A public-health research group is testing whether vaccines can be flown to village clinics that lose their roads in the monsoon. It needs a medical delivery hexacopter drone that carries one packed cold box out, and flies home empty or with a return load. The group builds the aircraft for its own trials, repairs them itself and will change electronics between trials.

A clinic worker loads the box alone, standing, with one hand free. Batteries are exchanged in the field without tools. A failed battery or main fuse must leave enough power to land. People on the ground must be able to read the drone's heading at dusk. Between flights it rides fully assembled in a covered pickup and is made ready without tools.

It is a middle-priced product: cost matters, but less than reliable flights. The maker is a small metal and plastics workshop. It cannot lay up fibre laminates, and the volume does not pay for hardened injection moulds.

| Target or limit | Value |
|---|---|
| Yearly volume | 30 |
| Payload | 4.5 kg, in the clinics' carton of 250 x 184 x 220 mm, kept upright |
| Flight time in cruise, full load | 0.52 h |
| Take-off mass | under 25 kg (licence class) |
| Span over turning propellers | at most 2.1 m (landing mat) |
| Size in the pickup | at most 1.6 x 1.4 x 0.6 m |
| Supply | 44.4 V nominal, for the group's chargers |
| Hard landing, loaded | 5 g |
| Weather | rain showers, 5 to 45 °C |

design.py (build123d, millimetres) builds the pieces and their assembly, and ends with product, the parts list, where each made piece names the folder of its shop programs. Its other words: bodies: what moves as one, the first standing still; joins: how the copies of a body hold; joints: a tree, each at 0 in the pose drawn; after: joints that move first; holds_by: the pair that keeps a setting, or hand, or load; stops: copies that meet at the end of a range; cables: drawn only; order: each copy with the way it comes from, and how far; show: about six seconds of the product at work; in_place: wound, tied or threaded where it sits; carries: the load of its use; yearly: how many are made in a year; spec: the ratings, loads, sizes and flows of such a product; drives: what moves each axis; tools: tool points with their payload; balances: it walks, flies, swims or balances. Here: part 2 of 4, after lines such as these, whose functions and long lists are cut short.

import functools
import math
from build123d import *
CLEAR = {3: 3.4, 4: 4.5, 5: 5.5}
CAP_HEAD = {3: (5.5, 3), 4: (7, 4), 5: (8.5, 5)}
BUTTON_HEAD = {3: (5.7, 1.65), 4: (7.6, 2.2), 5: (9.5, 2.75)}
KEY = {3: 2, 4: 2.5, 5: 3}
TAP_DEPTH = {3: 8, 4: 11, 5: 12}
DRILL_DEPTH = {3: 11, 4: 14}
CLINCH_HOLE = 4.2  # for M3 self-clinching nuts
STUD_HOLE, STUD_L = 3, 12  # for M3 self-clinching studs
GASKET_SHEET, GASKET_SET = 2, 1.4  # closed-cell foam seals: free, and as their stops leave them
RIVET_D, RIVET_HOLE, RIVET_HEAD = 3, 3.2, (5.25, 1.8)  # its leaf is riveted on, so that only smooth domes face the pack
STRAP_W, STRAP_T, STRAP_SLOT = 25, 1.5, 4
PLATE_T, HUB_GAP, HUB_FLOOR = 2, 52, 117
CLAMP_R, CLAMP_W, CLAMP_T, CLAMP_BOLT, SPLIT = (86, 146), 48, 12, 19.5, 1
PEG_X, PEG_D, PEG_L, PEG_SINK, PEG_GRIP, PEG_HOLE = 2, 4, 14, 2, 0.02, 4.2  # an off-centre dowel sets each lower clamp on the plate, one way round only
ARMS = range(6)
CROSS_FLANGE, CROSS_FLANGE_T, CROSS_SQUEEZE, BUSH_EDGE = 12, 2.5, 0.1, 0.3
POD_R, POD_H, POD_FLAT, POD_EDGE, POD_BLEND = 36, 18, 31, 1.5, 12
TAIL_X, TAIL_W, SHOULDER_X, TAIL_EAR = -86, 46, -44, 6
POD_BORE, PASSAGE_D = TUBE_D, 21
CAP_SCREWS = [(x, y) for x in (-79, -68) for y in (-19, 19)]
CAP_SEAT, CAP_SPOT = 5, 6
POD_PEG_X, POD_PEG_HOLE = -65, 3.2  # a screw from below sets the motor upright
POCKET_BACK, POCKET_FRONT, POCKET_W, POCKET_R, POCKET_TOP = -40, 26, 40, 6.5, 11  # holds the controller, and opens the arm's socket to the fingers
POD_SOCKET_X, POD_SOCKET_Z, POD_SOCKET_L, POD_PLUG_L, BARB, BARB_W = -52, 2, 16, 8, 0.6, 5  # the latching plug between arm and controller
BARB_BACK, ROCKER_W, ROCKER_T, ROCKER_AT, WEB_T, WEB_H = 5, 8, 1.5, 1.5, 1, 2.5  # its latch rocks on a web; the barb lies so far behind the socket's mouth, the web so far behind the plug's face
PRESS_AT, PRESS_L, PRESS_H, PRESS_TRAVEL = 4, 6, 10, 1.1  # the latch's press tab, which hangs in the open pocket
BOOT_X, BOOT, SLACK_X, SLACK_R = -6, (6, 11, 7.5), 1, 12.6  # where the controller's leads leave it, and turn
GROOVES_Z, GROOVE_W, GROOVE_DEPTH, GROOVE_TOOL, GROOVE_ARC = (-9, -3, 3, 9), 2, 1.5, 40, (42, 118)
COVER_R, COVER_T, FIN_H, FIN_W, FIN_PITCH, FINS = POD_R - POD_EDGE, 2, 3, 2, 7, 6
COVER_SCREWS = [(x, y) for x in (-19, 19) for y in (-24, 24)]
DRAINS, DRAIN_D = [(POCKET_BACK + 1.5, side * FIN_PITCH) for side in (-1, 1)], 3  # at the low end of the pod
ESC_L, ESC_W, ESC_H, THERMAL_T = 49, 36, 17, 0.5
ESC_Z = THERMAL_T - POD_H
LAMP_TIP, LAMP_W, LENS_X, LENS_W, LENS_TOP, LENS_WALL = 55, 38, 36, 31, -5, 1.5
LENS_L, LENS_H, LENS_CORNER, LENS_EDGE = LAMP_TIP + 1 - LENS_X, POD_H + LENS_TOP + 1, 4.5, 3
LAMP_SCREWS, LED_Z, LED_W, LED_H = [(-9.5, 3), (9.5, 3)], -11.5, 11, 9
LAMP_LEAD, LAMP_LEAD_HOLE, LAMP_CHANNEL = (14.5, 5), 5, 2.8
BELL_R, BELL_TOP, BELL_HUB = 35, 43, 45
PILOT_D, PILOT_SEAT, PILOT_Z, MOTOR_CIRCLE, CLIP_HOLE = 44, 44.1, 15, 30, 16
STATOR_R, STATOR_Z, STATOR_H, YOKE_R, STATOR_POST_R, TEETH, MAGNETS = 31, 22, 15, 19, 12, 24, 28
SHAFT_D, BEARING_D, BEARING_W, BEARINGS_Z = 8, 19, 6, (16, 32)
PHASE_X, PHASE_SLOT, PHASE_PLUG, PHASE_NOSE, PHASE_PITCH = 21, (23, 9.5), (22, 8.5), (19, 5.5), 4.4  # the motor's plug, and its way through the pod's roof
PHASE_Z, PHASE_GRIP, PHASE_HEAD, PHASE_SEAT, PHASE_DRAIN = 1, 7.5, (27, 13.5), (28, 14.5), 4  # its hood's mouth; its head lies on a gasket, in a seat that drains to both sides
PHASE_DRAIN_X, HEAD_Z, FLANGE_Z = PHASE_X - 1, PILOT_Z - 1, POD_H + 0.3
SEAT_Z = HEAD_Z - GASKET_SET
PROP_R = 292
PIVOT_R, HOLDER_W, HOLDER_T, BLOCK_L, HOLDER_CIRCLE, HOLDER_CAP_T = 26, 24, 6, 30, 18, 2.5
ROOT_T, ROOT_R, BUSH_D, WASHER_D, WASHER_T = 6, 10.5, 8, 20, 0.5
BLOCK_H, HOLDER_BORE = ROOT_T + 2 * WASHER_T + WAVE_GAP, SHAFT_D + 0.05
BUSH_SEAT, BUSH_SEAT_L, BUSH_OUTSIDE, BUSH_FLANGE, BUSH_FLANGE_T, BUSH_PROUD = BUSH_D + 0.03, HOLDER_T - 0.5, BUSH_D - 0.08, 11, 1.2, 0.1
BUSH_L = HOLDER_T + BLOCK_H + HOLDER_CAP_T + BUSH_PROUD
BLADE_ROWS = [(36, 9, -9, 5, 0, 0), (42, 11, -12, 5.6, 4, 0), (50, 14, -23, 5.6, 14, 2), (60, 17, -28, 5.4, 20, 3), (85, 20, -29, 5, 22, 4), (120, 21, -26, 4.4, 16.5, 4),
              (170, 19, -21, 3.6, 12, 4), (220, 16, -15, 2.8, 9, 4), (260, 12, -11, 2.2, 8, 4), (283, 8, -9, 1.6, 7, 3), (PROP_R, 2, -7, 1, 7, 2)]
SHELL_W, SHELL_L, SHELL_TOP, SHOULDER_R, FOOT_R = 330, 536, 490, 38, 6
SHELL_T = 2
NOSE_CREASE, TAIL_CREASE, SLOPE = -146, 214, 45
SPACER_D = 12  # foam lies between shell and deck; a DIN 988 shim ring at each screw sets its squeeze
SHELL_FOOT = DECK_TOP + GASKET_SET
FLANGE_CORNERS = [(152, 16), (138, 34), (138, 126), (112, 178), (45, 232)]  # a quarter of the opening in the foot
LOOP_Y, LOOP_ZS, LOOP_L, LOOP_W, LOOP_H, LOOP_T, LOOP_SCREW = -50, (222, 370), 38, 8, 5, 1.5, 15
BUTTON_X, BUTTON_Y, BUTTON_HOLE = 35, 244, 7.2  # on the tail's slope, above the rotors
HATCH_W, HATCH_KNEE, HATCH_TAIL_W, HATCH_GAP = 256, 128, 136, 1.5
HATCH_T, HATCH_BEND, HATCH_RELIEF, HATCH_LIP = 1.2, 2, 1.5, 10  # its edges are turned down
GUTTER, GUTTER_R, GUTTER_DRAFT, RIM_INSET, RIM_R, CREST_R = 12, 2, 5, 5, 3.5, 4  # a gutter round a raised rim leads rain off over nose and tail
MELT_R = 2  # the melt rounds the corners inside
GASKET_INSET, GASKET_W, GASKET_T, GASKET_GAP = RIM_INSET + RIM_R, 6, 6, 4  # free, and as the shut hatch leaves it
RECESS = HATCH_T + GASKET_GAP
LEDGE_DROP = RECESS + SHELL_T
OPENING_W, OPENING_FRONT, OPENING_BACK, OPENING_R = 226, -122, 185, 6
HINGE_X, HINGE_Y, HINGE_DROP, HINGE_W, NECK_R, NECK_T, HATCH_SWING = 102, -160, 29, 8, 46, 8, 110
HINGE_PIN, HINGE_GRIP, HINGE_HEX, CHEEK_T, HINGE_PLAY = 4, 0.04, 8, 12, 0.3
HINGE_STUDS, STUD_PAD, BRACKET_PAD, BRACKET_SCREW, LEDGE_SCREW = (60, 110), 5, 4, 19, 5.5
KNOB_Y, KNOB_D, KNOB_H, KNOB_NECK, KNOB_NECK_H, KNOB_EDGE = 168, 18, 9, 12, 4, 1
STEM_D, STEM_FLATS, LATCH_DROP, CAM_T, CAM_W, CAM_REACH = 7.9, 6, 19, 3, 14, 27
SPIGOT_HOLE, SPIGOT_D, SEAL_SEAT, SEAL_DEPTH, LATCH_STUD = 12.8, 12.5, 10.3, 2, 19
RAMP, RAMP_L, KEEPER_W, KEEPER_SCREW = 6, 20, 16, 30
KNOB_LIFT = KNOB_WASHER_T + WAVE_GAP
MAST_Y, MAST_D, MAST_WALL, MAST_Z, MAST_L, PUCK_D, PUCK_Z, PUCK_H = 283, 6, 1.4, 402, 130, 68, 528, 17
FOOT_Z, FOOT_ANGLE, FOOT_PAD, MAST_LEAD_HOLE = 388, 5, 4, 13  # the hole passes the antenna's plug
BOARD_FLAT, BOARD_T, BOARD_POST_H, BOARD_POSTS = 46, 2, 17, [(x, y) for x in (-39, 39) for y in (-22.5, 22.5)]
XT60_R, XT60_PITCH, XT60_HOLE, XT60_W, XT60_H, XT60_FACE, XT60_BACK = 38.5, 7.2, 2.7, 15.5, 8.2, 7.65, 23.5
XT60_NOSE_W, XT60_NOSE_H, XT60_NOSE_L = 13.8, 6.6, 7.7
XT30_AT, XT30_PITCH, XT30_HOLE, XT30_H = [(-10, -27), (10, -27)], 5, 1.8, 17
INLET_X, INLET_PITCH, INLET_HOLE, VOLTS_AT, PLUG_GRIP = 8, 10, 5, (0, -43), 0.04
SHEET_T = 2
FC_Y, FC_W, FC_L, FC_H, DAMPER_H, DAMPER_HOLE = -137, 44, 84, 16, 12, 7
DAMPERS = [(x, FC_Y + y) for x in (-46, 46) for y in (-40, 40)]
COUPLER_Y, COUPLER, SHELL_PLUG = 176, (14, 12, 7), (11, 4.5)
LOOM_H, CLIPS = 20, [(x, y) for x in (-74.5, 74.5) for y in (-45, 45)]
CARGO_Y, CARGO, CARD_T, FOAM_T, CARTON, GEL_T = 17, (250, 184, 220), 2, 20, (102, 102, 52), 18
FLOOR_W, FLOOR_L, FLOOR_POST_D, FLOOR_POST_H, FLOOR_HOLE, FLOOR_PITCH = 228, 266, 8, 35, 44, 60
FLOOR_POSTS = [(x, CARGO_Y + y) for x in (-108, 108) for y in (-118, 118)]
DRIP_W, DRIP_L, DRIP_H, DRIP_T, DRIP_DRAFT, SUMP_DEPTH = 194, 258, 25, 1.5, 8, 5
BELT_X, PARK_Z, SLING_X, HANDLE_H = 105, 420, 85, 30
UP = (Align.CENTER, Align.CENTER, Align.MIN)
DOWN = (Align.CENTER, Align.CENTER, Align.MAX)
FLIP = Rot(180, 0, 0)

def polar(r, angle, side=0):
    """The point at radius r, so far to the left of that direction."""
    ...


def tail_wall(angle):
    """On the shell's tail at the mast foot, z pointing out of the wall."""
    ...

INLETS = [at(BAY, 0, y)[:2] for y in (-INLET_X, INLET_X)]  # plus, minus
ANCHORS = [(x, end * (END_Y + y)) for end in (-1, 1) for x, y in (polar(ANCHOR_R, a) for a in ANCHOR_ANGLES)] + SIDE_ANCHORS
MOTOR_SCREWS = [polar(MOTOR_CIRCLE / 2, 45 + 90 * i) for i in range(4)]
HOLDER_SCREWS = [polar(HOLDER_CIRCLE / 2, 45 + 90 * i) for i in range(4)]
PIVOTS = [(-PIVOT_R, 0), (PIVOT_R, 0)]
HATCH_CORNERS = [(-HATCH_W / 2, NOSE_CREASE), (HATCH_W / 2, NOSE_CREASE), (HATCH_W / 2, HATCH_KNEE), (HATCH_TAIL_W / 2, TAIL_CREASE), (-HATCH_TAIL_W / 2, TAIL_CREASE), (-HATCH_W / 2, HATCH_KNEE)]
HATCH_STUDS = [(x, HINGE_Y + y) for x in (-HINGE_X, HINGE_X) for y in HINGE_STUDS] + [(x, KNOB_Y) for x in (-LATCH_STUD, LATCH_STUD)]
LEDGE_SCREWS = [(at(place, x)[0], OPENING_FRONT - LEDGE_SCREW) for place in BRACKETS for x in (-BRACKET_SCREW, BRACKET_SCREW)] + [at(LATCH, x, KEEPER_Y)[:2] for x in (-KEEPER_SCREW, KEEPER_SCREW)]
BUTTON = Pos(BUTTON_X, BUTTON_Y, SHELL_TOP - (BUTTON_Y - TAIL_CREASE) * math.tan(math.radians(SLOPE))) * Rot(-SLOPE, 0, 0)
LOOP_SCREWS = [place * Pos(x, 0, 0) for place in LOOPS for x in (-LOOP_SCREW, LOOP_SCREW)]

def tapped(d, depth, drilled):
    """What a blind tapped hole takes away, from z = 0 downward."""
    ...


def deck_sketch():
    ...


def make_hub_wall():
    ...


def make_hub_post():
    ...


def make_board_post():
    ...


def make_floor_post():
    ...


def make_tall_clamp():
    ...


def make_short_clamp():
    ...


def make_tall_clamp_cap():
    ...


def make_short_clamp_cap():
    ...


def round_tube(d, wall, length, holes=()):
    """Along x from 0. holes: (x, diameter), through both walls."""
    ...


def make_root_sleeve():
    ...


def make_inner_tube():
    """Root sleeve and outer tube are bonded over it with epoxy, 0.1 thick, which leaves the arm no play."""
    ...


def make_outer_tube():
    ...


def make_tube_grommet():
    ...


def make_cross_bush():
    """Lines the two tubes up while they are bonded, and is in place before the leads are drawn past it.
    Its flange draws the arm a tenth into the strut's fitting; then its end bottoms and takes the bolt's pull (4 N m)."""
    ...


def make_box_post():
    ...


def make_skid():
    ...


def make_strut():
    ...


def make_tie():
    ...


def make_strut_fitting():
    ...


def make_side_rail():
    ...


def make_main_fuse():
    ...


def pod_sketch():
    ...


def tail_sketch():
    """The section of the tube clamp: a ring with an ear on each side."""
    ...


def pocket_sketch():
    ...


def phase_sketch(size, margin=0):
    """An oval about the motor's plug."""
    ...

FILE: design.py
def make_pod_body():
    with BuildPart() as body:
        extrude(pod_sketch(), amount=POD_H, both=True)
        rims = body.edges().group_by(Axis.Z)
        chamfer(rims[0] + rims[-1], POD_EDGE)
        with BuildSketch(Plane.YZ.offset(TAIL_X)):
            Rectangle(2 * TAIL_W, 2 * TAIL_W)
            add(tail_sketch(), mode=Mode.SUBTRACT)
            Circle(POD_BORE / 2)  # for the 30 mm arm tube
            with Locations((0, -SPLIT / 2)):
                Rectangle(2 * TAIL_W, TAIL_W, align=(Align.CENTER, Align.MIN))
        extrude(amount=SHOULDER_X - TAIL_X, mode=Mode.SUBTRACT)
        with BuildSketch(Plane.YZ.offset(SHOULDER_X)):
            Circle(PASSAGE_D / 2)
        extrude(amount=-SHOULDER_X, mode=Mode.SUBTRACT)
        extrude(Plane.XY.offset(-POD_H) * pocket_sketch(), amount=POD_H + POCKET_TOP, mode=Mode.SUBTRACT)
        with BuildSketch([Plane.XY.offset(z) for z in GROOVES_Z]):
            for turn in (GROOVE_ARC[0], -GROOVE_ARC[1]):
                with BuildLine(mode=Mode.PRIVATE) as path:
                    CenterArc((0, 0), POD_R - GROOVE_DEPTH + GROOVE_TOOL / 2, turn, GROOVE_ARC[1] - GROOVE_ARC[0])
                SlotArc(path.edge(), GROOVE_TOOL)
        extrude(amount=GROOVE_W, mode=Mode.SUBTRACT)
        with Locations((0, 0, PILOT_Z)):
            Cylinder(PILOT_SEAT / 2, POD_H, align=UP, mode=Mode.SUBTRACT)
        with BuildSketch():
            Circle(CLIP_HOLE / 2)
            with Locations(MOTOR_SCREWS):
                Circle(CLEAR[4] / 2)
            add(phase_sketch(PHASE_SLOT))
        extrude(amount=POD_H, mode=Mode.SUBTRACT)
        with BuildSketch(Plane.XY.offset(SEAT_Z)):
            add(phase_sketch(PHASE_SEAT))
            with Locations((PHASE_DRAIN_X, 0)):
                Rectangle(PHASE_DRAIN, 2 * POD_R)
        extrude(amount=POD_H, mode=Mode.SUBTRACT)
        with Locations(CAP_SCREWS):
            Cylinder(1.5, 2 * POD_H, mode=Mode.SUBTRACT)
        with Locations([Pos(x, y, -POD_H) * FLIP for x, y in COVER_SCREWS]):
            add(tapped(3, TAP_DEPTH[3], DRILL_DEPTH[3]), mode=Mode.SUBTRACT)
        with Locations((POD_PEG_X, 0, 0)):
            Cylinder(1.5, POD_H, align=DOWN, mode=Mode.SUBTRACT)
        with BuildSketch(Plane.YZ):
            with Locations(LAMP_LEAD):
                Circle(LAMP_LEAD_HOLE / 2)
            with Locations(LAMP_SCREWS):
                Circle(1.5)
        extrude(amount=POD_FLAT, mode=Mode.SUBTRACT)
    return body.part


CAP_L = SHOULDER_X - TAIL_X - 0.5


def cap_sketch():
    with BuildSketch() as section:
        add(tail_sketch())
        Circle(POD_BORE / 2, mode=Mode.SUBTRACT)
        split(bisect_by=Plane.XZ.offset(-SPLIT / 2), keep=Keep.BOTTOM)
    return section.sketch


def make_pod_cap():
    with BuildPart() as cap:
        extrude(Plane.YZ.offset(TAIL_X) * cap_sketch(), amount=CAP_L, dir=(1, 0, 0))
        with Locations([(x, y, CAP_SEAT) for x, y in CAP_SCREWS]):
            Cylinder(CAP_SPOT / 2, POD_H, align=UP, mode=Mode.SUBTRACT)
            Cylinder(CLEAR[3] / 2, POD_H, mode=Mode.SUBTRACT)
    return cap.part


def cover_sketch():
    with BuildSketch() as plan:
        Circle(COVER_R)
        Rectangle(-SHOULDER_X, TAIL_W - 2 * POD_EDGE, align=(Align.MAX, Align.CENTER))
        fillet([v for v in plan.vertices() if SHOULDER_X + 1 < v.X < -1], POD_BLEND + POD_EDGE)
        fillet(plan.vertices().group_by(Axis.X)[0], 3)
        split(bisect_by=Plane.YZ.offset(POD_FLAT - POD_EDGE), keep=Keep.BOTTOM)
    return plan.sketch


def make_pod_cover():
    """Shuts the pod from below and cools the speed controller."""
    with BuildPart() as cover:
        extrude(cover_sketch(), amount=COVER_T, dir=(0, 0, -1))
        with BuildSketch(Plane.XY.offset(-COVER_T)):
            with GridLocations(0, FIN_PITCH, 1, FINS):
                Rectangle(-2 * SHOULDER_X, FIN_W)
            add(cover_sketch(), mode=Mode.INTERSECT)
        extrude(amount=FIN_H, dir=(0, 0, -1))
        with Locations(COVER_SCREWS):
            Hole(CLEAR[3] / 2)
        with Locations(DRAINS):
            Hole(DRAIN_D / 2)
    return cover.part


def make_thermal_pad():
    with BuildPart() as pad:
        Box(ESC_L - 2, ESC_W - 2, THERMAL_T, align=UP)
    return pad.part


def phase_nose(grip=0):
    """The section of the controller's socket where it enters the motor's plug; one end is square, so that it fits one way only."""
    length, width = (size - grip for size in PHASE_NOSE)
    with BuildSketch() as nose:
        SlotOverall(length, width, rotation=90)
        Rectangle(width, length / 2, align=(Align.CENTER, Align.MIN))
    return nose.sketch


def make_speed_controller():
    """Its floating motor socket stands up from the potting, and enters the hood of the motor's plug as the cover is put on. Its supply leads leave the boot on its back."""
    with BuildPart() as esc:
        with BuildSketch():
            RectangleRounded(ESC_L, ESC_W, 3)
        extrude(amount=ESC_H)
        extrude(Pos(PHASE_X, 0, ESC_H) * phase_nose(), amount=PHASE_Z + PHASE_GRIP - ESC_Z - ESC_H)
        chamfer(esc.edges().group_by(Axis.Z)[-1], 1)
        with Locations((BOOT_X, 0, ESC_H)):
            Box(*BOOT, align=(Align.MAX, Align.CENTER, Align.MIN))
    return esc.part


def make_motor_plug():
    """Moulded over the motor's leads. Its head is caught between the motor's base and the gasket; its hood looks down, so that no water can stand at the contacts."""
    with BuildPart() as plug:
        extrude(Plane.XY.offset(HEAD_Z) * phase_sketch(PHASE_HEAD), amount=FLANGE_Z - HEAD_Z)
        add(make_motor_base(), mode=Mode.SUBTRACT)
        extrude(Plane.XY.offset(PHASE_Z) * phase_sketch(PHASE_PLUG), amount=HEAD_Z - PHASE_Z)
        extrude(Pos(PHASE_X, 0, PHASE_Z) * phase_nose(PLUG_GRIP), amount=PHASE_GRIP + 0.5, mode=Mode.SUBTRACT)
    return plug.part


def make_phase_gasket():
    with BuildPart() as gasket:
        extrude(phase_sketch(PHASE_HEAD, 0.5) - phase_sketch(PHASE_PLUG, 0.2), amount=GASKET_SHEET)
    return gasket.part


def lamp_side():
    with BuildSketch() as side:
        Polygon((POD_FLAT, -POD_H), (LAMP_TIP - 3, -POD_H), (LAMP_TIP, LENS_TOP), (LAMP_TIP, 0), (LAMP_TIP - 11, 11), (POD_FLAT, 13), align=None)
        fillet([v for v in side.vertices() if v.X > POD_FLAT + 1], 2)
    return side.sketch


def make_lamp_housing():
    with BuildPart() as housing:
        extrude(Plane.XZ * lamp_side(), amount=LAMP_W / 2, both=True)
        fillet([e for e in housing.edges() if abs(abs(e.center().Y) - LAMP_W / 2) < 0.01 and e.center().X > POD_FLAT + 0.1], 1.5)
        with Locations((LENS_X, 0, LENS_TOP)):
            Box(LAMP_TIP, LENS_W + 0.2, POD_H, align=(Align.MIN, Align.CENTER, Align.MAX), mode=Mode.SUBTRACT)
        with BuildSketch(Plane.YZ), Locations((0, LED_Z)):
            Rectangle(LED_W + 1, LED_H + 1)  # the lamp lies on the pod, which cools it
        extrude(amount=LENS_X, mode=Mode.SUBTRACT)
        with BuildSketch(Plane.YZ.offset(POD_FLAT)):
            for ends in ((LAMP_LEAD, (LAMP_LEAD[0], LED_Z)), ((LAMP_LEAD[0], LED_Z), (0, LED_Z))):
                SlotArc(Edge.make_line(*ends), LAMP_CHANNEL)  # the lead's way to the lamp
        extrude(amount=3, mode=Mode.SUBTRACT)
        with BuildSketch(Plane.YZ.offset(POD_FLAT)), Locations(LAMP_LEAD):
            Circle(LAMP_LEAD_HOLE / 2 - 0.15)  # lines the pod's hole, so that the lead can't chafe
            Circle(LAMP_CHANNEL / 2, mode=Mode.SUBTRACT)
        extrude(amount=POCKET_FRONT - 1.5 - POD_FLAT)
        with Locations(Plane.YZ.offset(LAMP_TIP)), Locations(LAMP_SCREWS):
            CounterBoreHole(CLEAR[3] / 2, 3.2, LAMP_TIP - LENS_X)
    return housing.part


def lens_sketch(depth=0):
    with BuildSketch() as section:
        with Locations((0, LENS_TOP - LENS_H / 2)):
            RectangleRounded(LENS_W - 2 * depth, LENS_H - 2 * depth, LENS_CORNER - depth)
    return section.sketch


def make_lamp_lens():
    with BuildPart() as lens:
        extrude(Plane.YZ.offset(LENS_X) * lens_sketch(), amount=LENS_L)
        fillet(lens.faces().sort_by(Axis.X)[-1].edges(), LENS_EDGE)
        extrude(Plane.YZ.offset(LENS_X) * lens_sketch(LENS_WALL), amount=LENS_L - LENS_EDGE, mode=Mode.SUBTRACT)
    return lens.part


def make_lamp_module():
    with BuildPart() as lamp:
        Box(LED_W, LED_H, 2, align=UP)
        with Locations((-2.6, 0, 2), (2.6, 0, 2)):
            Cylinder(2.2, 2.5, align=UP)
    return lamp.part


# Motor

def turned(*profile):
    """A solid of revolution about z from (r, z) corners."""
    with BuildPart() as piece:
        with BuildSketch(Plane.XZ):
            Polygon(*profile, align=None)
        revolve(axis=Axis.Z)
    return piece.part


def make_motor_base():
    low, high, seat = BEARINGS_Z[0] + BEARING_W, BEARINGS_Z[1], BEARING_D / 2
    with BuildPart() as base:
        add(turned((seat, PILOT_Z), (PILOT_D / 2 - 0.5, PILOT_Z), (PILOT_D / 2, PILOT_Z + 0.5), (PILOT_D / 2, FLANGE_Z), (BELL_R - 1, FLANGE_Z), (BELL_R - 1, POD_H + 1.2), (YOKE_R, POD_H + 1.2),
                   (YOKE_R, STATOR_Z), (STATOR_POST_R, STATOR_Z), (STATOR_POST_R, high + BEARING_W), (seat, high + BEARING_W), (seat, high), (seat - 1, high), (seat - 1, low), (seat, low)))
        with Locations([(x, y, STATOR_Z) for x, y in MOTOR_SCREWS]):
            Cylinder(2, STATOR_Z, align=DOWN, mode=Mode.SUBTRACT)
        with Locations((YOKE_R + 2.5, 0, POD_H)):
            Box(PHASE_PITCH, 3 * PHASE_PITCH, 10, mode=Mode.SUBTRACT)  # the phase leads pass here
    return base.part


def make_motor_stator():
    with BuildPart() as stator:
        with BuildSketch(Plane.XY.offset(STATOR_Z)):
            Circle(YOKE_R)
            with PolarLocations(STATOR_R, TEETH):
                Rectangle(STATOR_R - YOKE_R + 1, 2.4, align=(Align.MAX, Align.CENTER))
                Rectangle(1.8, 6.4, align=(Align.MAX, Align.CENTER))
            Circle(STATOR_POST_R, mode=Mode.SUBTRACT)
        extrude(amount=STATOR_H)
    return stator.part


def make_motor_winding():
    with BuildPart() as coil:
        with BuildSketch(Plane.YZ.offset(YOKE_R + 1.2)), Locations((0, STATOR_Z + STATOR_H / 2)):
            Rectangle(5, STATOR_H + 4.4)
            Rectangle(2.4, STATOR_H, mode=Mode.SUBTRACT)
        extrude(amount=8.5)
    with BuildPart() as winding:
        add(turned((YOKE_R + 2, STATOR_Z - 2.2), (YOKE_R + 7, STATOR_Z - 2.2), (YOKE_R + 7, STATOR_Z - 1), (YOKE_R + 2, STATOR_Z - 1)))  # the links between the coils
        with PolarLocations(0, TEETH):
            add(coil.part)
    return winding.part


def make_motor_magnet_ring():
    with BuildPart() as ring:
        add(turned((BELL_R - 1.5, POD_H + 2.2), (BELL_R, POD_H + 2.2), (BELL_R, BELL_TOP - 5), (BELL_R - 1.5, BELL_TOP - 5)))
        with PolarLocations(STATOR_R + 0.6, MAGNETS), Locations((0, 0, STATOR_Z)):
            Box(2.2, 5.8, STATOR_H, align=(Align.MIN, Align.CENTER, Align.MIN))
    return ring.part


def make_motor_bell():
    seat = BEARINGS_Z[1] + BEARING_W
    with BuildPart() as bell:
        add(turned((SHAFT_D / 2, seat), (5.6, seat), (5.6, seat + 0.8), (15, seat + 0.8), (17, BELL_TOP - 2), (BELL_R - 2.5, BELL_TOP - 2), (BELL_R - 2.5, BELL_TOP - 5), (BELL_R, BELL_TOP - 5),
                   (BELL_R, BELL_TOP - 1.2), (BELL_R - 1.5, BELL_TOP), (17, BELL_TOP), (15, BELL_HUB), (SHAFT_D / 2, BELL_HUB)))
        with PolarLocations(BELL_R - 1, 12), Locations((0, 0, BELL_TOP - 3.2)):
            Box(6, 11, 2, mode=Mode.SUBTRACT)  # the cooling air leaves here
        with Locations([(x, y, BELL_HUB) for x, y in HOLDER_SCREWS]):
            Hole(1.5)
    return bell.part


def make_motor_shaft():
    r, clip = SHAFT_D / 2, BEARINGS_Z[0]
    return turned((0, clip - 2.5), (r, clip - 2.5), (r, clip - 0.75), (3, clip - 0.75), (3, clip), (r, clip), (r, BELL_HUB + 5.5), (r - 0.5, BELL_HUB + 6), (0, BELL_HUB + 6))


def ring(bore, outside, thick):
    with BuildPart() as flat:
        Cylinder(outside / 2, thick, align=UP)
        Hole(bore / 2)
    return flat.part


def make_bearing_outer_ring():
    return ring(11.7, BEARING_D, BEARING_W)


def make_bearing_inner_ring():
    return ring(SHAFT_D, 11.5, BEARING_W)


def e_clip(groove, outside, thick):
    with BuildPart() as clip:
        add(ring(groove, outside, thick))
        Box(outside, 0.85 * groove, 2 * thick, align=(Align.MIN, Align.CENTER, Align.CENTER), mode=Mode.SUBTRACT)
    return clip.part


# Propeller

def holder_sketch():
    with BuildSketch() as plan:
        SlotCenterToCenter(2 * PIVOT_R, HOLDER_W)
    return plan.sketch


def make_blade_holder():
    """The middle block takes the four screws, and stops the blades as they fold."""
    with BuildPart() as holder:
        extrude(holder_sketch(), amount=HOLDER_T)
        Box(BLOCK_L, HOLDER_W, HOLDER_T + BLOCK_H, align=UP)
        Hole(HOLDER_BORE / 2)  # centres on the motor shaft
        with Locations(HOLDER_SCREWS):
            Hole(CLEAR[3] / 2)
        with Locations(PIVOTS):
            Hole(BUSH_D / 2)
    return holder.part


def holder_cap_sketch():
    with BuildSketch() as blank:
        add(holder_sketch())
        Circle(SHAFT_D / 2, mode=Mode.SUBTRACT)
        with Locations(HOLDER_SCREWS):
            Circle(CLEAR[3] / 2, mode=Mode.SUBTRACT)
    return blank.sketch


def make_holder_cap():
    with BuildPart() as cap:
        extrude(holder_cap_sketch(), amount=HOLDER_CAP_T)
        with Locations(PIVOTS):
            Hole(BUSH_D / 2)
    return cap.part


def make_pivot_bush():
    """Pressed up through the holder, it runs through blade and cap, and takes the blade's pull in double shear.
    The screw is tightened on its end; only the wave washer presses the blade."""
    with BuildPart() as bush:
        Cylinder(BUSH_FLANGE / 2, BUSH_FLANGE_T, align=UP)
        Cylinder(BUSH_OUTSIDE / 2, BUSH_L, align=DOWN)
        ends = bush.edges().group_by(Axis.Z)
        chamfer(ends[0] + ends[-1], BUSH_EDGE)
        Cylinder(BUSH_SEAT / 2, BUSH_SEAT_L, align=DOWN)
        with Locations(Pos(0, 0, -BUSH_L) * FLIP):
            add(tapped(5, TAP_DEPTH[5], BUSH_L + BUSH_FLANGE_T), mode=Mode.SUBTRACT)
    return bush.part


def make_blade_washer():
    return ring(BUSH_D + 0.2, WASHER_D, WASHER_T)


def aerofoil(r, lead, trail, thick, angle, camber):
    points = []
    for i in range(16):
        turn = math.pi * i / 8
        u = (1 - math.cos(turn)) / 2
        y = lead + (trail - lead) * u
        z = thick / 2 * math.sin(turn) * (1 + min(camber, 3) * 0.15 * math.cos(turn)) + (lead - trail) * camber / 25 * u * (1 - u)
        points.append((r - PIVOT_R, y, z + y * math.tan(math.radians(angle))))
    return Face(Wire([Edge.make_spline(points, periodic=True, parameters=list(range(17)))]))


def blade_row(r):
    """The blade's sizes at any radius, on curves that pass through BLADE_ROWS without overshoot."""
    rates = [[(v - u) / (b[0] - a[0]) for u, v in zip(a, b)] for a, b in zip(BLADE_ROWS, BLADE_ROWS[1:])]
    slopes = [rates[0], *([2 * p * q / (p + q) if p * q > 0 else 0 for p, q in zip(a, b)] for a, b in zip(rates, rates[1:])), rates[-1]]
    k = sum(row[0] < r for row in BLADE_ROWS[1:-1])
    step = BLADE_ROWS[k + 1][0] - BLADE_ROWS[k][0]
    t = (r - BLADE_ROWS[k][0]) / step
    return [(1 + 2 * t) * (1 - t) ** 2 * a + t * (1 - t) ** 2 * step * p + t * t * (3 - 2 * t) * b + t * t * (t - 1) * step * q
            for a, b, p, q in zip(BLADE_ROWS[k], BLADE_ROWS[k + 1], slopes[k], slopes[k + 1])]


@functools.cache
def make_blade_ccw():
    flank = PIVOT_R - BLOCK_L / 2  # meets the holder's block when folded square
    with BuildPart() as blade:
        loft([aerofoil(*blade_row(r)) for r in range(BLADE_ROWS[0][0], PROP_R + 1, 8)])
        with BuildSketch():
            Circle(ROOT_R)
            Polygon((0, -ROOT_R), (HOLDER_W / 2, -flank), (14, -flank), (14, flank), (HOLDER_W / 2, flank), (0, ROOT_R), align=None)
        extrude(amount=ROOT_T / 2, both=True)
        Cylinder(BUSH_D / 2, 2 * ROOT_T, mode=Mode.SUBTRACT)
    return blade.part


def make_blade_cw():
    with BuildPart() as blade:
        add(mirror(make_blade_ccw(), about=Plane.XZ, mode=Mode.PRIVATE))
    return blade.part


# Shell, hatch and mast

@functools.cache
def skin(depth=0):
    """The shell's outer shape, or the shape that lies so deep under it."""
    def capped(plane):
        with BuildPart() as block:
            with BuildSketch(Plane.XY.offset(SHELL_FOOT + depth)):
                SlotOverall(SHELL_L - 2 * depth, SHELL_W - 2 * depth, rotation=90)
            extrude(amount=2 * SHELL_TOP)
            split(bisect_by=plane.offset(-depth), keep=Keep.BOTTOM)
            top = max(block.faces().filter_by(GeomType.PLANE), key=lambda face: face.normal_at().dot(plane.z_dir))
            fillet(top.edges(), SHOULDER_R - depth)
        return block.part

    lean = math.tan(math.radians(SLOPE))
    with BuildPart() as solid:
        add(capped(Plane.XY.offset(SHELL_TOP)))
        add(capped(Plane((0, NOSE_CREASE, SHELL_TOP), z_dir=(0, -lean, 1))), mode=Mode.INTERSECT)
        add(capped(Plane((0, TAIL_CREASE, SHELL_TOP), z_dir=(0, lean, 1))), mode=Mode.INTERSECT)
        if depth < FOOT_R:
            fillet(solid.edges().group_by(Axis.Z)[0], FOOT_R - depth)
    return solid.part


def inset(corners, amounts):
    """The corners of an anticlockwise outline whose sides are moved in, each by its own amount."""
    sides = []
    for a, b, amount in zip(corners, corners[1:] + corners[:1], amounts):
        inward = Vector(a[1] - b[1], b[0] - a[0]).normalized()
        sides.append((inward, inward.dot(Vector(a)) + amount))
    return [((c * m.Y - d * n.Y) / n.cross(m).Z, (d * n.X - c * m.X) / n.cross(m).Z) for (n, c), (m, d) in zip(sides[-1:] + sides, sides)]


def hatch_sketch(radius, side, *ends):
    """An outline that lies so far inside the hatch's; ends: at nose and tail, if they differ."""
    front, back = ends or (side, side)
    with BuildSketch() as outline:
        Polygon(inset(HATCH_CORNERS, (front, side, side, back, side, side)), align=None)
        fillet(outline.vertices(), radius)
    return outline.sketch


@functools.cache
def shell_form(depth=0):
    """The skin with the rim for the hatch, and the gutter round it."""
    floor, run_out = Plane.XY.offset(SHELL_TOP - GUTTER - depth), -3 * GUTTER
    with BuildPart() as recess:
        extrude(floor * hatch_sketch(6 + depth, -HATCH_GAP - depth, run_out, run_out), amount=2 * GUTTER, taper=-GUTTER_DRAFT)
        extrude(floor * hatch_sketch(12 - depth, RIM_INSET + depth), amount=GUTTER - RECESS, mode=Mode.SUBTRACT)
        fillet(recess.edges().group_by(Axis.Z)[0], GUTTER_R + depth)
        fillet(recess.faces().filter_by(Plane.XY).sort_by(Axis.Z)[1].edges(), MELT_R if depth else RIM_R)
    with BuildPart() as form:
        add(skin(depth))
        add(recess.part, mode=Mode.SUBTRACT)
        fillet(form.edges(Select.NEW), MELT_R if depth else CREST_R)
    return form.part


def flange_sketch():
    half = FLANGE_CORNERS + [(-x, y) for x, y in FLANGE_CORNERS[::-1]]
    with BuildSketch() as opening:
        Polygon(half + [(-x, -y) for x, y in half], align=None)
        fillet(opening.vertices(), 15)
    return opening.sketch


def opening_sketch():
    return hatch_sketch(OPENING_R, (HATCH_W - OPENING_W) / 2, OPENING_FRONT - NOSE_CREASE, TAIL_CREASE - OPENING_BACK)

# Each is a place on the wall, z pointing out of it, and a diameter
SHELL_HOLES = [*[(Pos(x, y, SHELL_FOOT) * FLIP, CLEAR[5]) for x, y in ANCHORS], *[(Pos(x, y, SHELL_TOP - RECESS), CLEAR[3]) for x, y in LEDGE_SCREWS], *[(place, CLEAR[3]) for place in LOOP_SCREWS],
               (BUTTON, BUTTON_HOLE), (tail_wall(0), MAST_LEAD_HOLE), (tail_wall(-FOOT_ANGLE), CLEAR[4]), (tail_wall(FOOT_ANGLE), CLEAR[4])]


def make_shell():
    with BuildPart() as shell:
        add(shell_form())
        add(shell_form(SHELL_T), mode=Mode.SUBTRACT)
        extrude(Plane.XY.offset(SHELL_FOOT) * flange_sketch(), amount=2 * SHELL_T, both=True, mode=Mode.SUBTRACT)
        extrude(Plane.XY.offset(SHELL_TOP) * opening_sketch(), amount=GUTTER, both=True, mode=Mode.SUBTRACT)
        for place, d in SHELL_HOLES:
            with Locations(place):
                Cylinder(d / 2, 4 * SHELL_T, mode=Mode.SUBTRACT)
    return shell.part


def make_foot_gasket():
    with BuildPart() as gasket:
        with BuildSketch():
            add(deck_sketch())
            add(flange_sketch(), mode=Mode.SUBTRACT)
            with Locations(ANCHORS):
                Circle(SPACER_D / 2 + 0.1, mode=Mode.SUBTRACT)
        extrude(amount=GASKET_SHEET)
    return gasket.part


def make_side_loop():
    span = LOOP_SCREW - 4
    with BuildPart() as loop:
        with BuildSketch(Plane.XZ):
            Rectangle(LOOP_L, LOOP_T, align=(Align.CENTER, Align.MIN))
            RectangleRounded(2 * span, 2 * LOOP_H, 2 * LOOP_T)
            RectangleRounded(2 * (span - LOOP_T), 2 * (LOOP_H - LOOP_T), LOOP_T, mode=Mode.SUBTRACT)
            split(bisect_by=Plane.XZ, keep=Keep.BOTTOM)
        extrude(amount=LOOP_W / 2, both=True)
        fillet([edge for edge in loop.edges().filter_by(Axis.Z) if abs(edge.center().X) > LOOP_SCREW], 3)
        with GridLocations(2 * LOOP_SCREW, 0, 2, 1):
            Hole(CLEAR[3] / 2)
    return loop.part


HATCH_ANGLES = (SLOPE, 90, 90, SLOPE, 90, 90)  # the lips at nose and tail lie in the slopes
HATCH_SETBACKS = [(HATCH_BEND + HATCH_T) * math.tan(math.radians(angle / 2)) for angle in HATCH_ANGLES]
HATCH_FLAT = inset(HATCH_CORNERS, HATCH_SETBACKS)


def hatch_lips():
    """For each lip: the middle of the flat's edge (x pointing out over it), its length, its angle and its straight leg."""
    for a, b, angle, setback in zip(HATCH_FLAT, HATCH_FLAT[1:] + HATCH_FLAT[:1], HATCH_ANGLES, HATCH_SETBACKS):
        along = Vector(b) - Vector(a)
        yield Pos(Vector(a) + along / 2) * Rot(0, 0, math.degrees(math.atan2(-along.X, along.Y))), along.length - 2 * HATCH_RELIEF, angle, HATCH_LIP - setback


def hatch_flat_sketch():
    with BuildSketch() as flat:
        Polygon(HATCH_FLAT, align=None)
        with Locations(HATCH_FLAT):
            Circle(HATCH_RELIEF, mode=Mode.SUBTRACT)
        with Locations(HATCH_STUDS):
            Circle(STUD_HOLE / 2, mode=Mode.SUBTRACT)
        with Locations((0, KNOB_Y)):
            Circle(SPIGOT_HOLE / 2, mode=Mode.SUBTRACT)
    return flat.sketch


def make_hatch():
    """Drawn on its back. The lips stiffen it against the gasket, and drip into the gutter."""
    with BuildPart() as hatch:
        extrude(hatch_flat_sketch(), amount=HATCH_T)
        for place, length, angle, leg in hatch_lips():
            with BuildSketch(Plane(place * Plane.XZ.location)):
                with BuildLine():
                    bend = JernArc((0, HATCH_T / 2), (1, 0), HATCH_BEND + HATCH_T / 2, angle)
                    PolarLine(bend @ 1, leg, angle)
                trace(line_width=HATCH_T)
            extrude(amount=length / 2, both=True)
    return hatch.part


def make_hatch_gasket():
    """Soft foam strip on the rim; the shut hatch squeezes it by a third. It is drawn at its free height, partly in the rim and partly in the hatch."""
    with BuildPart() as gasket:
        with BuildSketch():
            add(hatch_sketch(GASKET_W + 2, GASKET_INSET))
            add(hatch_sketch(2, GASKET_INSET + GASKET_W), mode=Mode.SUBTRACT)
        extrude(amount=GASKET_T)
    return gasket.part


HINGE_UNDER, LEDGE_UNDER, LEDGE_EDGE = HINGE_DROP - HATCH_T, HINGE_DROP - LEDGE_DROP, OPENING_FRONT - HINGE_Y  # from the hinge's axis


def hinge_arm_sketch():
    """A gooseneck that swings round the ledge. Its straight leg meets the bracket's pad when the hatch is open."""
    stop = Vector(LEDGE_EDGE, LEDGE_UNDER - BRACKET_PAD)
    leg = math.degrees(math.atan2(stop.Y, stop.X) - math.asin(NECK_T / 2 / stop.length)) - HATCH_SWING
    far, outside = 3 * NECK_R, NECK_R + NECK_T
    with BuildSketch() as side:
        Circle(outside)
        Circle(NECK_R, mode=Mode.SUBTRACT)
        Polygon(polar(NECK_T, leg, -NECK_T / 2), polar(far, leg, -NECK_T / 2), (far, HINGE_UNDER), (LEDGE_EDGE + 1, HINGE_UNDER), (LEDGE_EDGE + 1, 0), align=None, mode=Mode.INTERSECT)
        with Locations(Rot(0, 0, leg)):
            Rectangle(NECK_R + NECK_T / 2, NECK_T, align=(Align.MIN, Align.CENTER))
        Circle(NECK_T / 2 + 2)
        with Locations((HINGE_STUDS[-1] + 6, HINGE_UNDER)):
            Rectangle(HINGE_STUDS[-1] + 6 - NECK_R + NECK_T / 2, STUD_PAD, align=(Align.MAX, Align.MAX))
        fillet([side.vertices().sort_by_distance(corner)[0] for corner in (polar(NECK_R, leg, NECK_T / 2), (outside, HINGE_UNDER - STUD_PAD))], 3)
    return side.sketch


def make_hinge_arm():
    with BuildPart() as hinge:
        extrude(hinge_arm_sketch(), amount=HINGE_W)
        Hole(HINGE_PIN / 2)
        with Locations([Pos(x, HINGE_UNDER, HINGE_W / 2) * Rot(90, 0, 0) for x in HINGE_STUDS]):
            Cylinder(CLEAR[3] / 2, 3 * STUD_PAD, mode=Mode.SUBTRACT)
    return hinge.part


def make_hinge_bracket():
    """Screwed under the ledge, and bedded in adhesive on the nose's slope, which takes the hatch's pull."""
    lean = math.radians(SLOPE)
    wall = HINGE_DROP - (NOSE_CREASE - HINGE_Y) * math.tan(lean) - SHELL_T / math.cos(lean)  # the slope's inside, straight over the axis
    bed = [(y, wall + y * math.tan(lean)) for y in (1.5, -14)]
    pad = LEDGE_EDGE - 2 * LEDGE_SCREW
    with BuildPart() as bracket:
        with BuildSketch(Plane.YZ):
            Polygon(*bed, (-9, -8), (6, -8), (LEDGE_EDGE, bed[0][1]), (LEDGE_EDGE, LEDGE_UNDER), (pad, LEDGE_UNDER), (pad, bed[0][1]), align=None)
            RegularPolygon(HINGE_HEX / 2 + 0.1, 6, major_radius=False, rotation=90, mode=Mode.SUBTRACT)
        extrude(amount=CHEEK_T / 2, both=True)
        with Locations((0, LEDGE_EDGE, LEDGE_UNDER)):
            Box(2 * (BRACKET_SCREW + LEDGE_SCREW), LEDGE_EDGE - pad, BRACKET_PAD, align=(Align.CENTER, Align.MAX, Align.MAX))
        with Locations([(x, LEDGE_EDGE - LEDGE_SCREW, LEDGE_UNDER) for x in (-BRACKET_SCREW, BRACKET_SCREW)]):
            Hole(CLEAR[3] / 2)
    return bracket.part


def make_hinge_case():
    with BuildPart() as case:
        with BuildSketch():
            RegularPolygon(HINGE_HEX / 2, 6, major_radius=False)
        extrude(amount=CHEEK_T / 2, both=True)
        with Locations((0, 0, CHEEK_T / 2)):
            Hole(HINGE_PIN / 2 + 0.05, CHEEK_T - 1)
    return case.part


def make_hinge_pin():
    """The torque hinge's shaft; its knurled end is pressed into the arm."""
    r, knurl, out = HINGE_PIN / 2, (HINGE_PIN + HINGE_GRIP) / 2, CHEEK_T / 2 + HINGE_PLAY
    return turned((0, 1.1 - CHEEK_T / 2), (r, 1.1 - CHEEK_T / 2), (r, out), (knurl, out), (knurl, out + HINGE_W - 0.5), (r - 0.5, out + HINGE_W), (0, out + HINGE_W))


def make_latch_block():
    """The knob's bearing, with a stop for each end of the quarter turn. Its spigot comes through the hatch and holds the seal."""
    with BuildPart() as block:
        with BuildSketch(Plane.XY.offset(-HATCH_T)):
            RectangleRounded(CAM_W + 12, CAM_W + 12, 1)
        extrude(amount=HATCH_T - LATCH_DROP)
        with BuildSketch(Plane.XY.offset(-HATCH_T)):
            SlotCenterToCenter(2 * LATCH_STUD, CAM_W)
            with GridLocations(2 * LATCH_STUD, 0, 2, 1):
                Circle(CLEAR[3] / 2, mode=Mode.SUBTRACT)
        extrude(amount=-STUD_PAD)
        with Locations((-CAM_W / 2 - 3, -9, -LATCH_DROP), (9, CAM_W / 2 + 3, -LATCH_DROP)):
            Box(6, 6, CAM_T + 1, align=DOWN)
        Cylinder(SPIGOT_D / 2, HATCH_T, align=DOWN)
        CounterBoreHole(STEM_D / 2 + 0.15, SEAL_SEAT / 2, SEAL_DEPTH)  # for a 7.5 x 1.5 O-ring
    return block.part


STEM_L = KNOB_LIFT + LATCH_DROP + CAM_T - 0.1


def make_latch_knob():
    with BuildPart() as knob:
        Cylinder(KNOB_NECK / 2, KNOB_NECK_H, align=UP)
        with Locations((0, 0, KNOB_NECK_H)):
            Cylinder(KNOB_D / 2, KNOB_H, align=UP)  # knurled
        chamfer(knob.edges().filter_by(GeomType.CIRCLE).group_by(SortBy.RADIUS)[-1], KNOB_EDGE)
        Cylinder(STEM_D / 2, STEM_L, align=DOWN)
        with Locations([(side * (STEM_FLATS / 2 + 2), 0, -KNOB_LIFT - LATCH_DROP) for side in (-1, 1)]):
            Box(4, STEM_D, CAM_T, align=DOWN, mode=Mode.SUBTRACT)
        with Locations(Pos(0, 0, -STEM_L) * FLIP):
            add(tapped(4, TAP_DEPTH[4], DRILL_DEPTH[4]), mode=Mode.SUBTRACT)
    return knob.part


def make_latch_cam():
    with BuildSketch() as hole:
        Circle(STEM_D / 2 + 0.1)
        Rectangle(STEM_FLATS + 0.15, 2 * STEM_D, mode=Mode.INTERSECT)
    with BuildPart() as cam:
        with BuildSketch():
            with Locations((0, (CAM_W / 2 - CAM_REACH) / 2)):
                SlotCenterToCenter(CAM_REACH - CAM_W / 2, CAM_W, rotation=90)
            add(hole.sketch, mode=Mode.SUBTRACT)
        extrude(amount=CAM_T)
    return cam.part


def make_latch_keeper():
    """Screwed under the rear ledge. The cam rides down its ramp and draws the hatch onto the gasket."""
    heel, toe = -CAM_W / 2 - 3, RAMP_L - 1
    with BuildPart() as keeper:
        with BuildSketch(Plane.XZ):
            Polygon((heel, -LATCH_DROP), (toe - RAMP_L, -LATCH_DROP), (toe, RAMP - LATCH_DROP), (toe, -LEDGE_DROP), (heel, -LEDGE_DROP), align=None)
        extrude(amount=KEEPER_W / 2, both=True)
        with BuildSketch(Plane.XY.offset(-LEDGE_DROP)):
            SlotCenterToCenter(2 * KEEPER_SCREW, KEEPER_W)
            with GridLocations(2 * KEEPER_SCREW, 0, 2, 1):
                Circle(CLEAR[3] / 2, mode=Mode.SUBTRACT)
        extrude(amount=-BRACKET_PAD)
    return keeper.part


def make_anchor_nut():
    return turned((2, 0), (7.5, 0), (7.5, 1), (4, 1), (4, 6), (2, 6))


def make_mast_foot():
    """Lies on the tail, bedded in sealant, over the hole for the antenna's lead. The lead comes down beside the mast and turns up into its open slot."""
    wall, top = SHELL_L / 2 - MAST_Y, MAST_Z - FOOT_Z
    with BuildPart() as foot:
        with Locations((0, wall - SHELL_W / 2, 7)):
            Cylinder(SHELL_W / 2 + FOOT_PAD, 44)
        with BuildSketch(Plane.XZ), Locations((0, 7)):
            RectangleRounded(44, 40, 6)
        extrude(amount=-2 * wall, mode=Mode.INTERSECT)
        with BuildSketch(Plane.XY.offset(-8)):
            Circle(7)
            Rectangle(14, -wall, align=(Align.CENTER, Align.MAX))
        extrude(amount=top + 22)
        with Locations((0, wall - SHELL_W / 2, 0)):
            Cylinder(SHELL_W / 2, 100, mode=Mode.SUBTRACT)
        with Locations((0, 0, top)):
            Cylinder(MAST_D / 2 + 0.1, 20, align=UP, mode=Mode.SUBTRACT)
        with Locations((0, 0, 3)):
            Box(4, 30, 30, align=(Align.CENTER, Align.MAX, Align.MAX), mode=Mode.SUBTRACT)
        with Locations([Pos(0, -MAST_Y, -FOOT_Z) * tail_wall(a) for a in (-FOOT_ANGLE, FOOT_ANGLE)]):
            Cylinder(CLEAR[4] / 2, 20, mode=Mode.SUBTRACT)
    return foot.part


def make_mast():
    return round_tube(MAST_D, MAST_WALL, MAST_L)


def make_satellite_antenna():
    with BuildPart() as puck:
        Cylinder(PUCK_D / 2, PUCK_H, align=UP)
        fillet(puck.edges().sort_by(Axis.Z)[-1], 7)
        fillet(puck.edges().sort_by(Axis.Z)[0], 4)
        Cylinder(6, 6, align=DOWN)
        with Locations((0, 0, MAST_Z + MAST_L - PUCK_Z)):
            Cylinder(MAST_D / 2 + 0.05, 20, align=DOWN, mode=Mode.SUBTRACT)
    return puck.part


# Electronics

def board_sketch():
    with BuildSketch() as outline:
        RegularPolygon(BOARD_FLAT, 6, major_radius=False, rotation=30)
        fillet(outline.vertices(), 5)
    return outline.sketch


def make_distribution_board():
    with BuildPart() as board:
        extrude(board_sketch(), amount=BOARD_T)
        with Locations(BOARD_POSTS):
            Hole(1.6)
        with Locations(INLETS), GridLocations(0, INLET_PITCH, 1, 2):
            Hole(INLET_HOLE / 2)
        with PolarLocations(XT60_R, len(ARMS)), GridLocations(0, XT60_PITCH, 1, 2):
            Hole(XT60_HOLE / 2)
        with Locations(XT30_AT), GridLocations(XT30_PITCH, 0, 2, 1):
            Hole(XT30_HOLE / 2)
    return board.part


def keyed_nose(width, height):
    """The section of an XT plug: two corners are cut, so that it fits one way only."""
    with BuildSketch() as nose:
        Rectangle(width, height)
        chamfer(nose.vertices().group_by(Axis.X)[0], height / 3)
    return nose.sketch


XT60_NOSE = Plane((XT60_FACE, 0, XT60_H / 2), x_dir=(0, 1, 0), z_dir=(1, 0, 0))


def make_arm_socket():
    with BuildPart() as socket:
        with Locations((XT60_FACE, 0, 0)):
            Box(9.5, XT60_W, XT60_H, align=(Align.MAX, Align.CENTER, Align.MIN))
        extrude(XT60_NOSE * keyed_nose(XT60_NOSE_W, XT60_NOSE_H), amount=XT60_NOSE_L)
        with GridLocations(0, XT60_PITCH, 1, 2):
            Cylinder(1.25, BOARD_T + 1, align=DOWN)
    return socket.part


def make_arm_plug():
    with BuildPart() as plug:
        extrude(XT60_NOSE * keyed_nose(XT60_W, XT60_H), amount=XT60_BACK - XT60_FACE)
        extrude(XT60_NOSE * keyed_nose(XT60_NOSE_W - PLUG_GRIP, XT60_NOSE_H - PLUG_GRIP), amount=XT60_NOSE_L, mode=Mode.SUBTRACT)
    return plug.part


def make_regulator_socket():
    with BuildPart() as socket:
        extrude(keyed_nose(10.2, 5.2), amount=4)
        extrude(keyed_nose(8.8, 3.9), amount=10)
        with GridLocations(XT30_PITCH, 0, 2, 1):
            Cylinder(0.8, BOARD_T + 1, align=DOWN)
    return socket.part


def make_regulator_plug():
    with BuildPart() as plug:
        extrude(Plane.XY.offset(4) * keyed_nose(10.2, 5.2), amount=XT30_H - 4)
        extrude(keyed_nose(8.8 - PLUG_GRIP, 3.9 - PLUG_GRIP), amount=10, mode=Mode.SUBTRACT)
    return plug.part


def make_pod_socket():
    """The barb on its underside takes the plug's latch."""
    under, foot = -XT60_H / 2, POD_SOCKET_L - BARB_BACK
    with BuildPart() as socket:
        extrude(keyed_nose(XT60_W, XT60_H), amount=POD_SOCKET_L)
        extrude(Plane.XY.offset(POD_SOCKET_L) * keyed_nose(XT60_NOSE_W - PLUG_GRIP, XT60_NOSE_H - PLUG_GRIP), amount=-XT60_NOSE_L, mode=Mode.SUBTRACT)
        with BuildSketch(Plane.YZ):
            Polygon((under, foot), (under, foot + 2.5), (under - BARB, foot + 0.5), (under - BARB, foot), align=None)
        extrude(amount=BARB_W / 2, both=True)
    return socket.part


def make_pod_plug():
    """Its latch clicks over the socket's barb. Pressed from below, the tab rocks the hook off the barb, and stops on the plug's body. The tab is the grip too: pinched at its
    ribbed flanks and drawn, it frees the hook and then pulls the plug. A pull on the leads leaves the hook caught."""
    under, hook = -XT60_H / 2, -BARB_BACK - 0.1
    inside, outside, crest = under - WEB_H, under - WEB_H - ROCKER_T, under - PRESS_TRAVEL
    with BuildPart() as plug:
        extrude(keyed_nose(XT60_W, XT60_H), amount=POD_PLUG_L)
        extrude(keyed_nose(XT60_NOSE_W, XT60_NOSE_H), amount=-XT60_NOSE_L)
        with BuildSketch(Plane.YZ):
            Polygon((outside, PRESS_AT), (outside, hook - 2), (under - BARB - 0.1, hook - 2), (under - 0.1, hook - 0.5), (under - 0.1, hook), (inside, hook), (inside, PRESS_AT), align=None)
            with Locations((under, ROCKER_AT)):
                Rectangle(WEB_H, WEB_T, align=(Align.MAX, Align.CENTER))
            with Locations((crest, PRESS_AT)):
                Rectangle(PRESS_H, PRESS_L, align=(Align.MAX, Align.MIN))
        extrude(amount=ROCKER_W / 2, both=True)
        with Locations((0, crest, PRESS_AT + PRESS_L / 2)), GridLocations(ROCKER_W, 0, 2, 1), Locations((0, 0, -PRESS_L / 5), (0, 0, PRESS_L / 5)):
            Box(1, PRESS_H, PRESS_L / 5, align=(Align.CENTER, Align.MAX, Align.CENTER), mode=Mode.SUBTRACT)
    return plug.part


SHELL_NOSE = Plane((0, COUPLER[1] / 2, COUPLER[2] / 2), x_dir=(1, 0, 0), z_dir=(0, 1, 0))


def make_shell_socket():
    with BuildPart() as socket:
        Box(*COUPLER, align=UP)
        extrude(SHELL_NOSE * keyed_nose(*(size - PLUG_GRIP for size in SHELL_PLUG)), amount=-5, mode=Mode.SUBTRACT)
    return socket.part


def make_shell_plug():
    with BuildPart() as plug:
        extrude(SHELL_NOSE * keyed_nose(*SHELL_PLUG), amount=5, both=True)
    return plug.part


def make_controller_tray():
    with BuildPart() as tray:
        with BuildSketch() as plan:
            Rectangle(FC_W + 8, FC_L)
            with Locations([(0, y - FC_Y) for x, y in DAMPERS[:2]]):
                SlotCenterToCenter(2 * DAMPERS[-1][0], 14)
            fillet([v for v in plan.vertices() if abs(v.X) < FC_W], 6)
            with Locations([(x, y - FC_Y) for x, y in DAMPERS]):
                Circle(DAMPER_HOLE / 2, mode=Mode.SUBTRACT)
        extrude(amount=SHEET_T)
    return tray.part


def make_damper():
    """A hollow rubber ball; its necks button into deck and tray."""
    r, low, high = DAMPER_HOLE / 2, -PLATE_T, DAMPER_H + SHEET_T
    return turned((2, low - 1.5), (r, low - 1.5), (r + 1, low), (r, low), (r, 0), (5, 0), (7, 3), (7, DAMPER_H - 3), (5, DAMPER_H), (r, DAMPER_H), (r, high), (r + 1, high), (r, high + 1.5),
                  (2, high + 1.5), (2, DAMPER_H - 1), (4.5, DAMPER_H - 1), (6, DAMPER_H - 3.3), (6, 3.3), (4.5, 1), (2, 1))


def make_cable_clip():
    with BuildPart() as clip:
        Box(18, 12, 1.5, align=UP)
        with BuildSketch(Plane.XZ):
            Rectangle(4, LOOM_H, align=(Align.CENTER, Align.MIN))
            with Locations((0, LOOM_H + 2)):
                RectangleRounded(19, 16, 3)
                RectangleRounded(16, 13, 1.5, mode=Mode.SUBTRACT)
        extrude(amount=2.5, both=True)
    return clip.part


def module(size, ribs=0):
    """A cased module; ribs: the grooves of its heat sink."""
    with BuildPart() as case:
        with BuildSketch():
            RectangleRounded(*size[:2], 2)
        extrude(amount=size[2])
        chamfer(case.edges().group_by(Axis.Z)[-1], 0.8)
        if ribs:
            with Locations((0, 0, size[2])), GridLocations(4, 0, ribs, 1):
                Box(2, size[1], 4, mode=Mode.SUBTRACT)
    return case.part


def make_flight_controller():
    with BuildPart() as case:
        add(module((FC_W, FC_L, FC_H)))
        with Locations((0, -8, FC_H)), GridLocations(18, 11, 2, 5):
            Box(11, 4.5, 8, mode=Mode.SUBTRACT)  # spare keyed sockets
    return case.part


def make_aerial():
    return turned((0, 9), (0, -75), (3, -75), (4.5, -2), (4.5, 0), (3.175, 0), (3.175, 9))


def panel_nut(thread, flats, thick):
    with BuildPart() as nut:
        with BuildSketch():
            RegularPolygon(flats / 2, 6, major_radius=False)
            Circle(thread / 2, mode=Mode.SUBTRACT)
        extrude(amount=thick)
    return nut.part


def make_arming_button():
    with BuildPart() as button:
        add(turned((0, -11.5), (4.75, -11.5), (4.75, 0), (3.5, 0), (3.5, 7), (2, 7), (2, 12), (0, 12)))
        with Locations((-2, 0, -11.5), (2, 0, -11.5)):
            Box(2, 0.6, 5, align=DOWN)
    return button.part


# Cargo floor and payload

def make_cargo_floor():
    with BuildPart() as floor:
        with BuildSketch():
            RectangleRounded(FLOOR_W, FLOOR_L, 10)
            with Locations([(x, y - CARGO_Y) for x, y in FLOOR_POSTS]):
                Circle(CLEAR[3] / 2, mode=Mode.SUBTRACT)
            with GridLocations(2 * BELT_X, 0, 2, 1):
                RectangleRounded(3, STRAP_W + 1.5, 0.5, mode=Mode.SUBTRACT)
            with GridLocations(FLOOR_PITCH, FLOOR_PITCH, 3, 4):
                Circle(FLOOR_HOLE / 2, mode=Mode.SUBTRACT)
        extrude(amount=SHEET_T)
    return floor.part


def drip_form(wall, height=DRIP_H):
    """The inside of the drip tray, or with a wall its outside."""
    with BuildPart() as form:
        with BuildSketch(Plane.XY.offset(DRIP_T - wall)):
            RectangleRounded(DRIP_W + 2 * wall, DRIP_L + 2 * wall, 8 + wall)
        extrude(amount=height - DRIP_T + wall, taper=-DRIP_DRAFT)
        fillet(form.edges().group_by(Axis.Z)[0], 3 + wall)
        with BuildSketch(Plane.XY.offset(DRIP_T - wall)), GridLocations(0, 3 * FLOOR_PITCH, 1, 2):
            Circle(FLOOR_HOLE / 2 - 1 - DRIP_T + wall)
        extrude(amount=-SUMP_DEPTH, taper=DRIP_DRAFT)
        fillet(form.edges().group_by(Axis.Z)[0], 2 + wall)
        fillet([edge for edge in form.edges().filter_by_position(Axis.Z, DRIP_T - wall - 0.01, DRIP_T - wall + 0.01) if edge.is_closed], 2 - wall)
    return form.part


def make_drip_tray():
    """Keeps the cold box in its place, and what leaks from it off the electrics. Its two sumps sit in holes of the floor; it lifts out to be rinsed."""
    with BuildPart() as tray:
        add(drip_form(DRIP_T))
        add(drip_form(0), mode=Mode.SUBTRACT)
    return tray.part


def make_cargo_belt():
    top = DRIP_T + STRAP_T + CARGO[2]
    half = [(BELT_X - STRAP_T / 2, -SHEET_T), (BELT_X - STRAP_T / 2, DRIP_H), (CARGO[1] / 2, top)]
    with BuildPart() as belt:
        with BuildSketch(Plane.XZ):
            inside = Polygon(half + [(-x, z) for x, z in half[::-1]], align=None)
            offset(amount=STRAP_T)
            add(inside, mode=Mode.SUBTRACT)
        extrude(amount=STRAP_W / 2, both=True)
        with Locations((CARGO[1] / 4, 0, top + STRAP_T)):
            Box(30, STRAP_W + 6, 3, align=UP)
    return belt.part


def make_cargo_sling():
    """Two bands round the cold box, and a handle between them: one hand lowers the box to the floor and lifts it out."""
    top = CARGO[2] + 1.5 * STRAP_T
    half = [(SLING_X + STRAP_W / 2, top), (SLING_X - STRAP_W / 2, top), (SLING_X - STRAP_W / 2 - HANDLE_H, top + HANDLE_H)]
    with BuildPart() as sling:
        with BuildSketch([Plane.YZ.offset(x) for x in (-SLING_X, SLING_X)]), Locations((0, CARGO[2] / 2)):
            RectangleRounded(CARGO[1] + 2 * STRAP_T, CARGO[2] + 2 * STRAP_T, STRAP_T)
            Rectangle(*CARGO[1:], mode=Mode.SUBTRACT)
        extrude(amount=STRAP_W / 2, both=True)
        with BuildSketch(Plane.XZ):
            with BuildLine():
                FilletPolyline(half + [(-x, z) for x, z in half[::-1]], radius=8)
            trace(line_width=STRAP_T)
        extrude(amount=STRAP_W / 2, both=True)
    return sling.part


def open_box(size, wall):
    with BuildPart() as box:
        Box(*size, align=UP)
        offset(amount=-wall, openings=box.faces().sort_by(Axis.Z)[-1], kind=Kind.INTERSECTION)
    return box.part


def block(size, edge):
    with BuildPart() as solid:
        Box(*size, align=UP)
        chamfer(solid.edges().filter_by(Axis.Z), edge)
    return solid.part


FOAM_BOX = (CARGO[0] - 2 * CARD_T, CARGO[1] - 2 * CARD_T, CARGO[2] - CARD_T - FOAM_T)
COLD_Z = CARD_T + FOAM_T
STACK_H = 3 * CARTON[2]


# Standard parts

def socket_key(d, top):
    with BuildPart() as key:
        with BuildSketch(Plane.XY.offset(top)):
            RegularPolygon(KEY[d] / 2, 6, major_radius=False)
        extrude(amount=-0.55 * top)
    return key.part


@functools.cache
def cap_screw(d, length):
    across, high = CAP_HEAD[d]
    with BuildPart() as screw:
        Cylinder(across / 2, high, align=UP)
        Cylinder(d / 2, length, align=DOWN)
        add(socket_key(d, high), mode=Mode.SUBTRACT)
    return screw.part


@functools.cache
def button_screw(d, length):
    across, high = BUTTON_HEAD[d]
    with BuildPart() as screw:
        add(turned((0, -length), (d / 2, -length), (d / 2, 0), (across / 2, 0), (across / 2, 0.15 * high), (0.45 * across, 0.4 * high), (0.25 * across, high), (0, high)))
        add(socket_key(d, high), mode=Mode.SUBTRACT)
    return screw.part


def lock_nut(d, flats, hexagon, high):
    with BuildPart() as nut:
        with BuildSketch():
            RegularPolygon(flats / 2, 6, major_radius=False)
        extrude(amount=hexagon)
        Cylinder(flats / 2 - 0.2, high, align=UP)
        Hole(d / 2)
    return nut.part


def pin(d, length):
    return turned((0, 0), (0.4 * d, 0), (d / 2, 0.1 * d), (d / 2, length - 0.1 * d), (0.4 * d, length), (0, length))


def solid_rivet(grip):
    """As set, from z = 0 down to -grip, with a round head at each end."""
    r, high = RIVET_HEAD[0] / 2, RIVET_HEAD[1]
    dome = (r ** 2 + high ** 2) / (2 * high)
    with BuildPart() as rivet:
        with BuildSketch(Plane.XZ):
            with BuildLine():
                RadiusArc((0, high), (r, 0), dome)
                Polyline((r, 0), (RIVET_D / 2, 0), (RIVET_D / 2, -grip), (r, -grip))
                RadiusArc((r, -grip), (0, -grip - high), dome)
                Line((0, -grip - high), (0, high))
            make_face()
        revolve(axis=Axis.Z)
    return rivet.part


def make_clinch_stud():
    r = STUD_HOLE / 2
    return turned((0, 0), (r, 0), (r, STUD_L - 0.35), (r - 0.35, STUD_L), (0, STUD_L))


def make_clinch_nut():
    return turned((1.5, -0.9), (CLINCH_HOLE / 2, -0.9), (CLINCH_HOLE / 2, 0), (3.15, 0), (3.15, 1.5), (1.5, 1.5))


if __name__ == "__main__":
    tall_clamp, short_clamp, tall_cap, short_cap, dowel = make_tall_clamp(), make_short_clamp(), make_tall_clamp_cap(), make_short_clamp_cap(), pin(PEG_D, PEG_L)
    hub_post, hub_wall, box_post, side_rail, main_fuse = make_hub_post(), make_hub_wall(), make_box_post(), make_side_rail(), make_main_fuse()
    board_post, floor_post, skid, brace, fitting, tie_bar = make_board_post(), make_floor_post(), make_skid(), make_strut(), make_strut_fitting(), make_tie()
    sleeve, inner_tube, outer_tube, tube_grommet, cross_bush = make_root_sleeve(), make_inner_tube(), make_outer_tube(), make_tube_grommet(), make_cross_bush()
    pod_body, pod_cap, pod_cover, esc, thermal_pad = make_pod_body(), make_pod_cap(), make_pod_cover(), make_speed_controller(), make_thermal_pad()
    lamp_housing, lens, lamp = make_lamp_housing(), make_lamp_lens(), make_lamp_module()
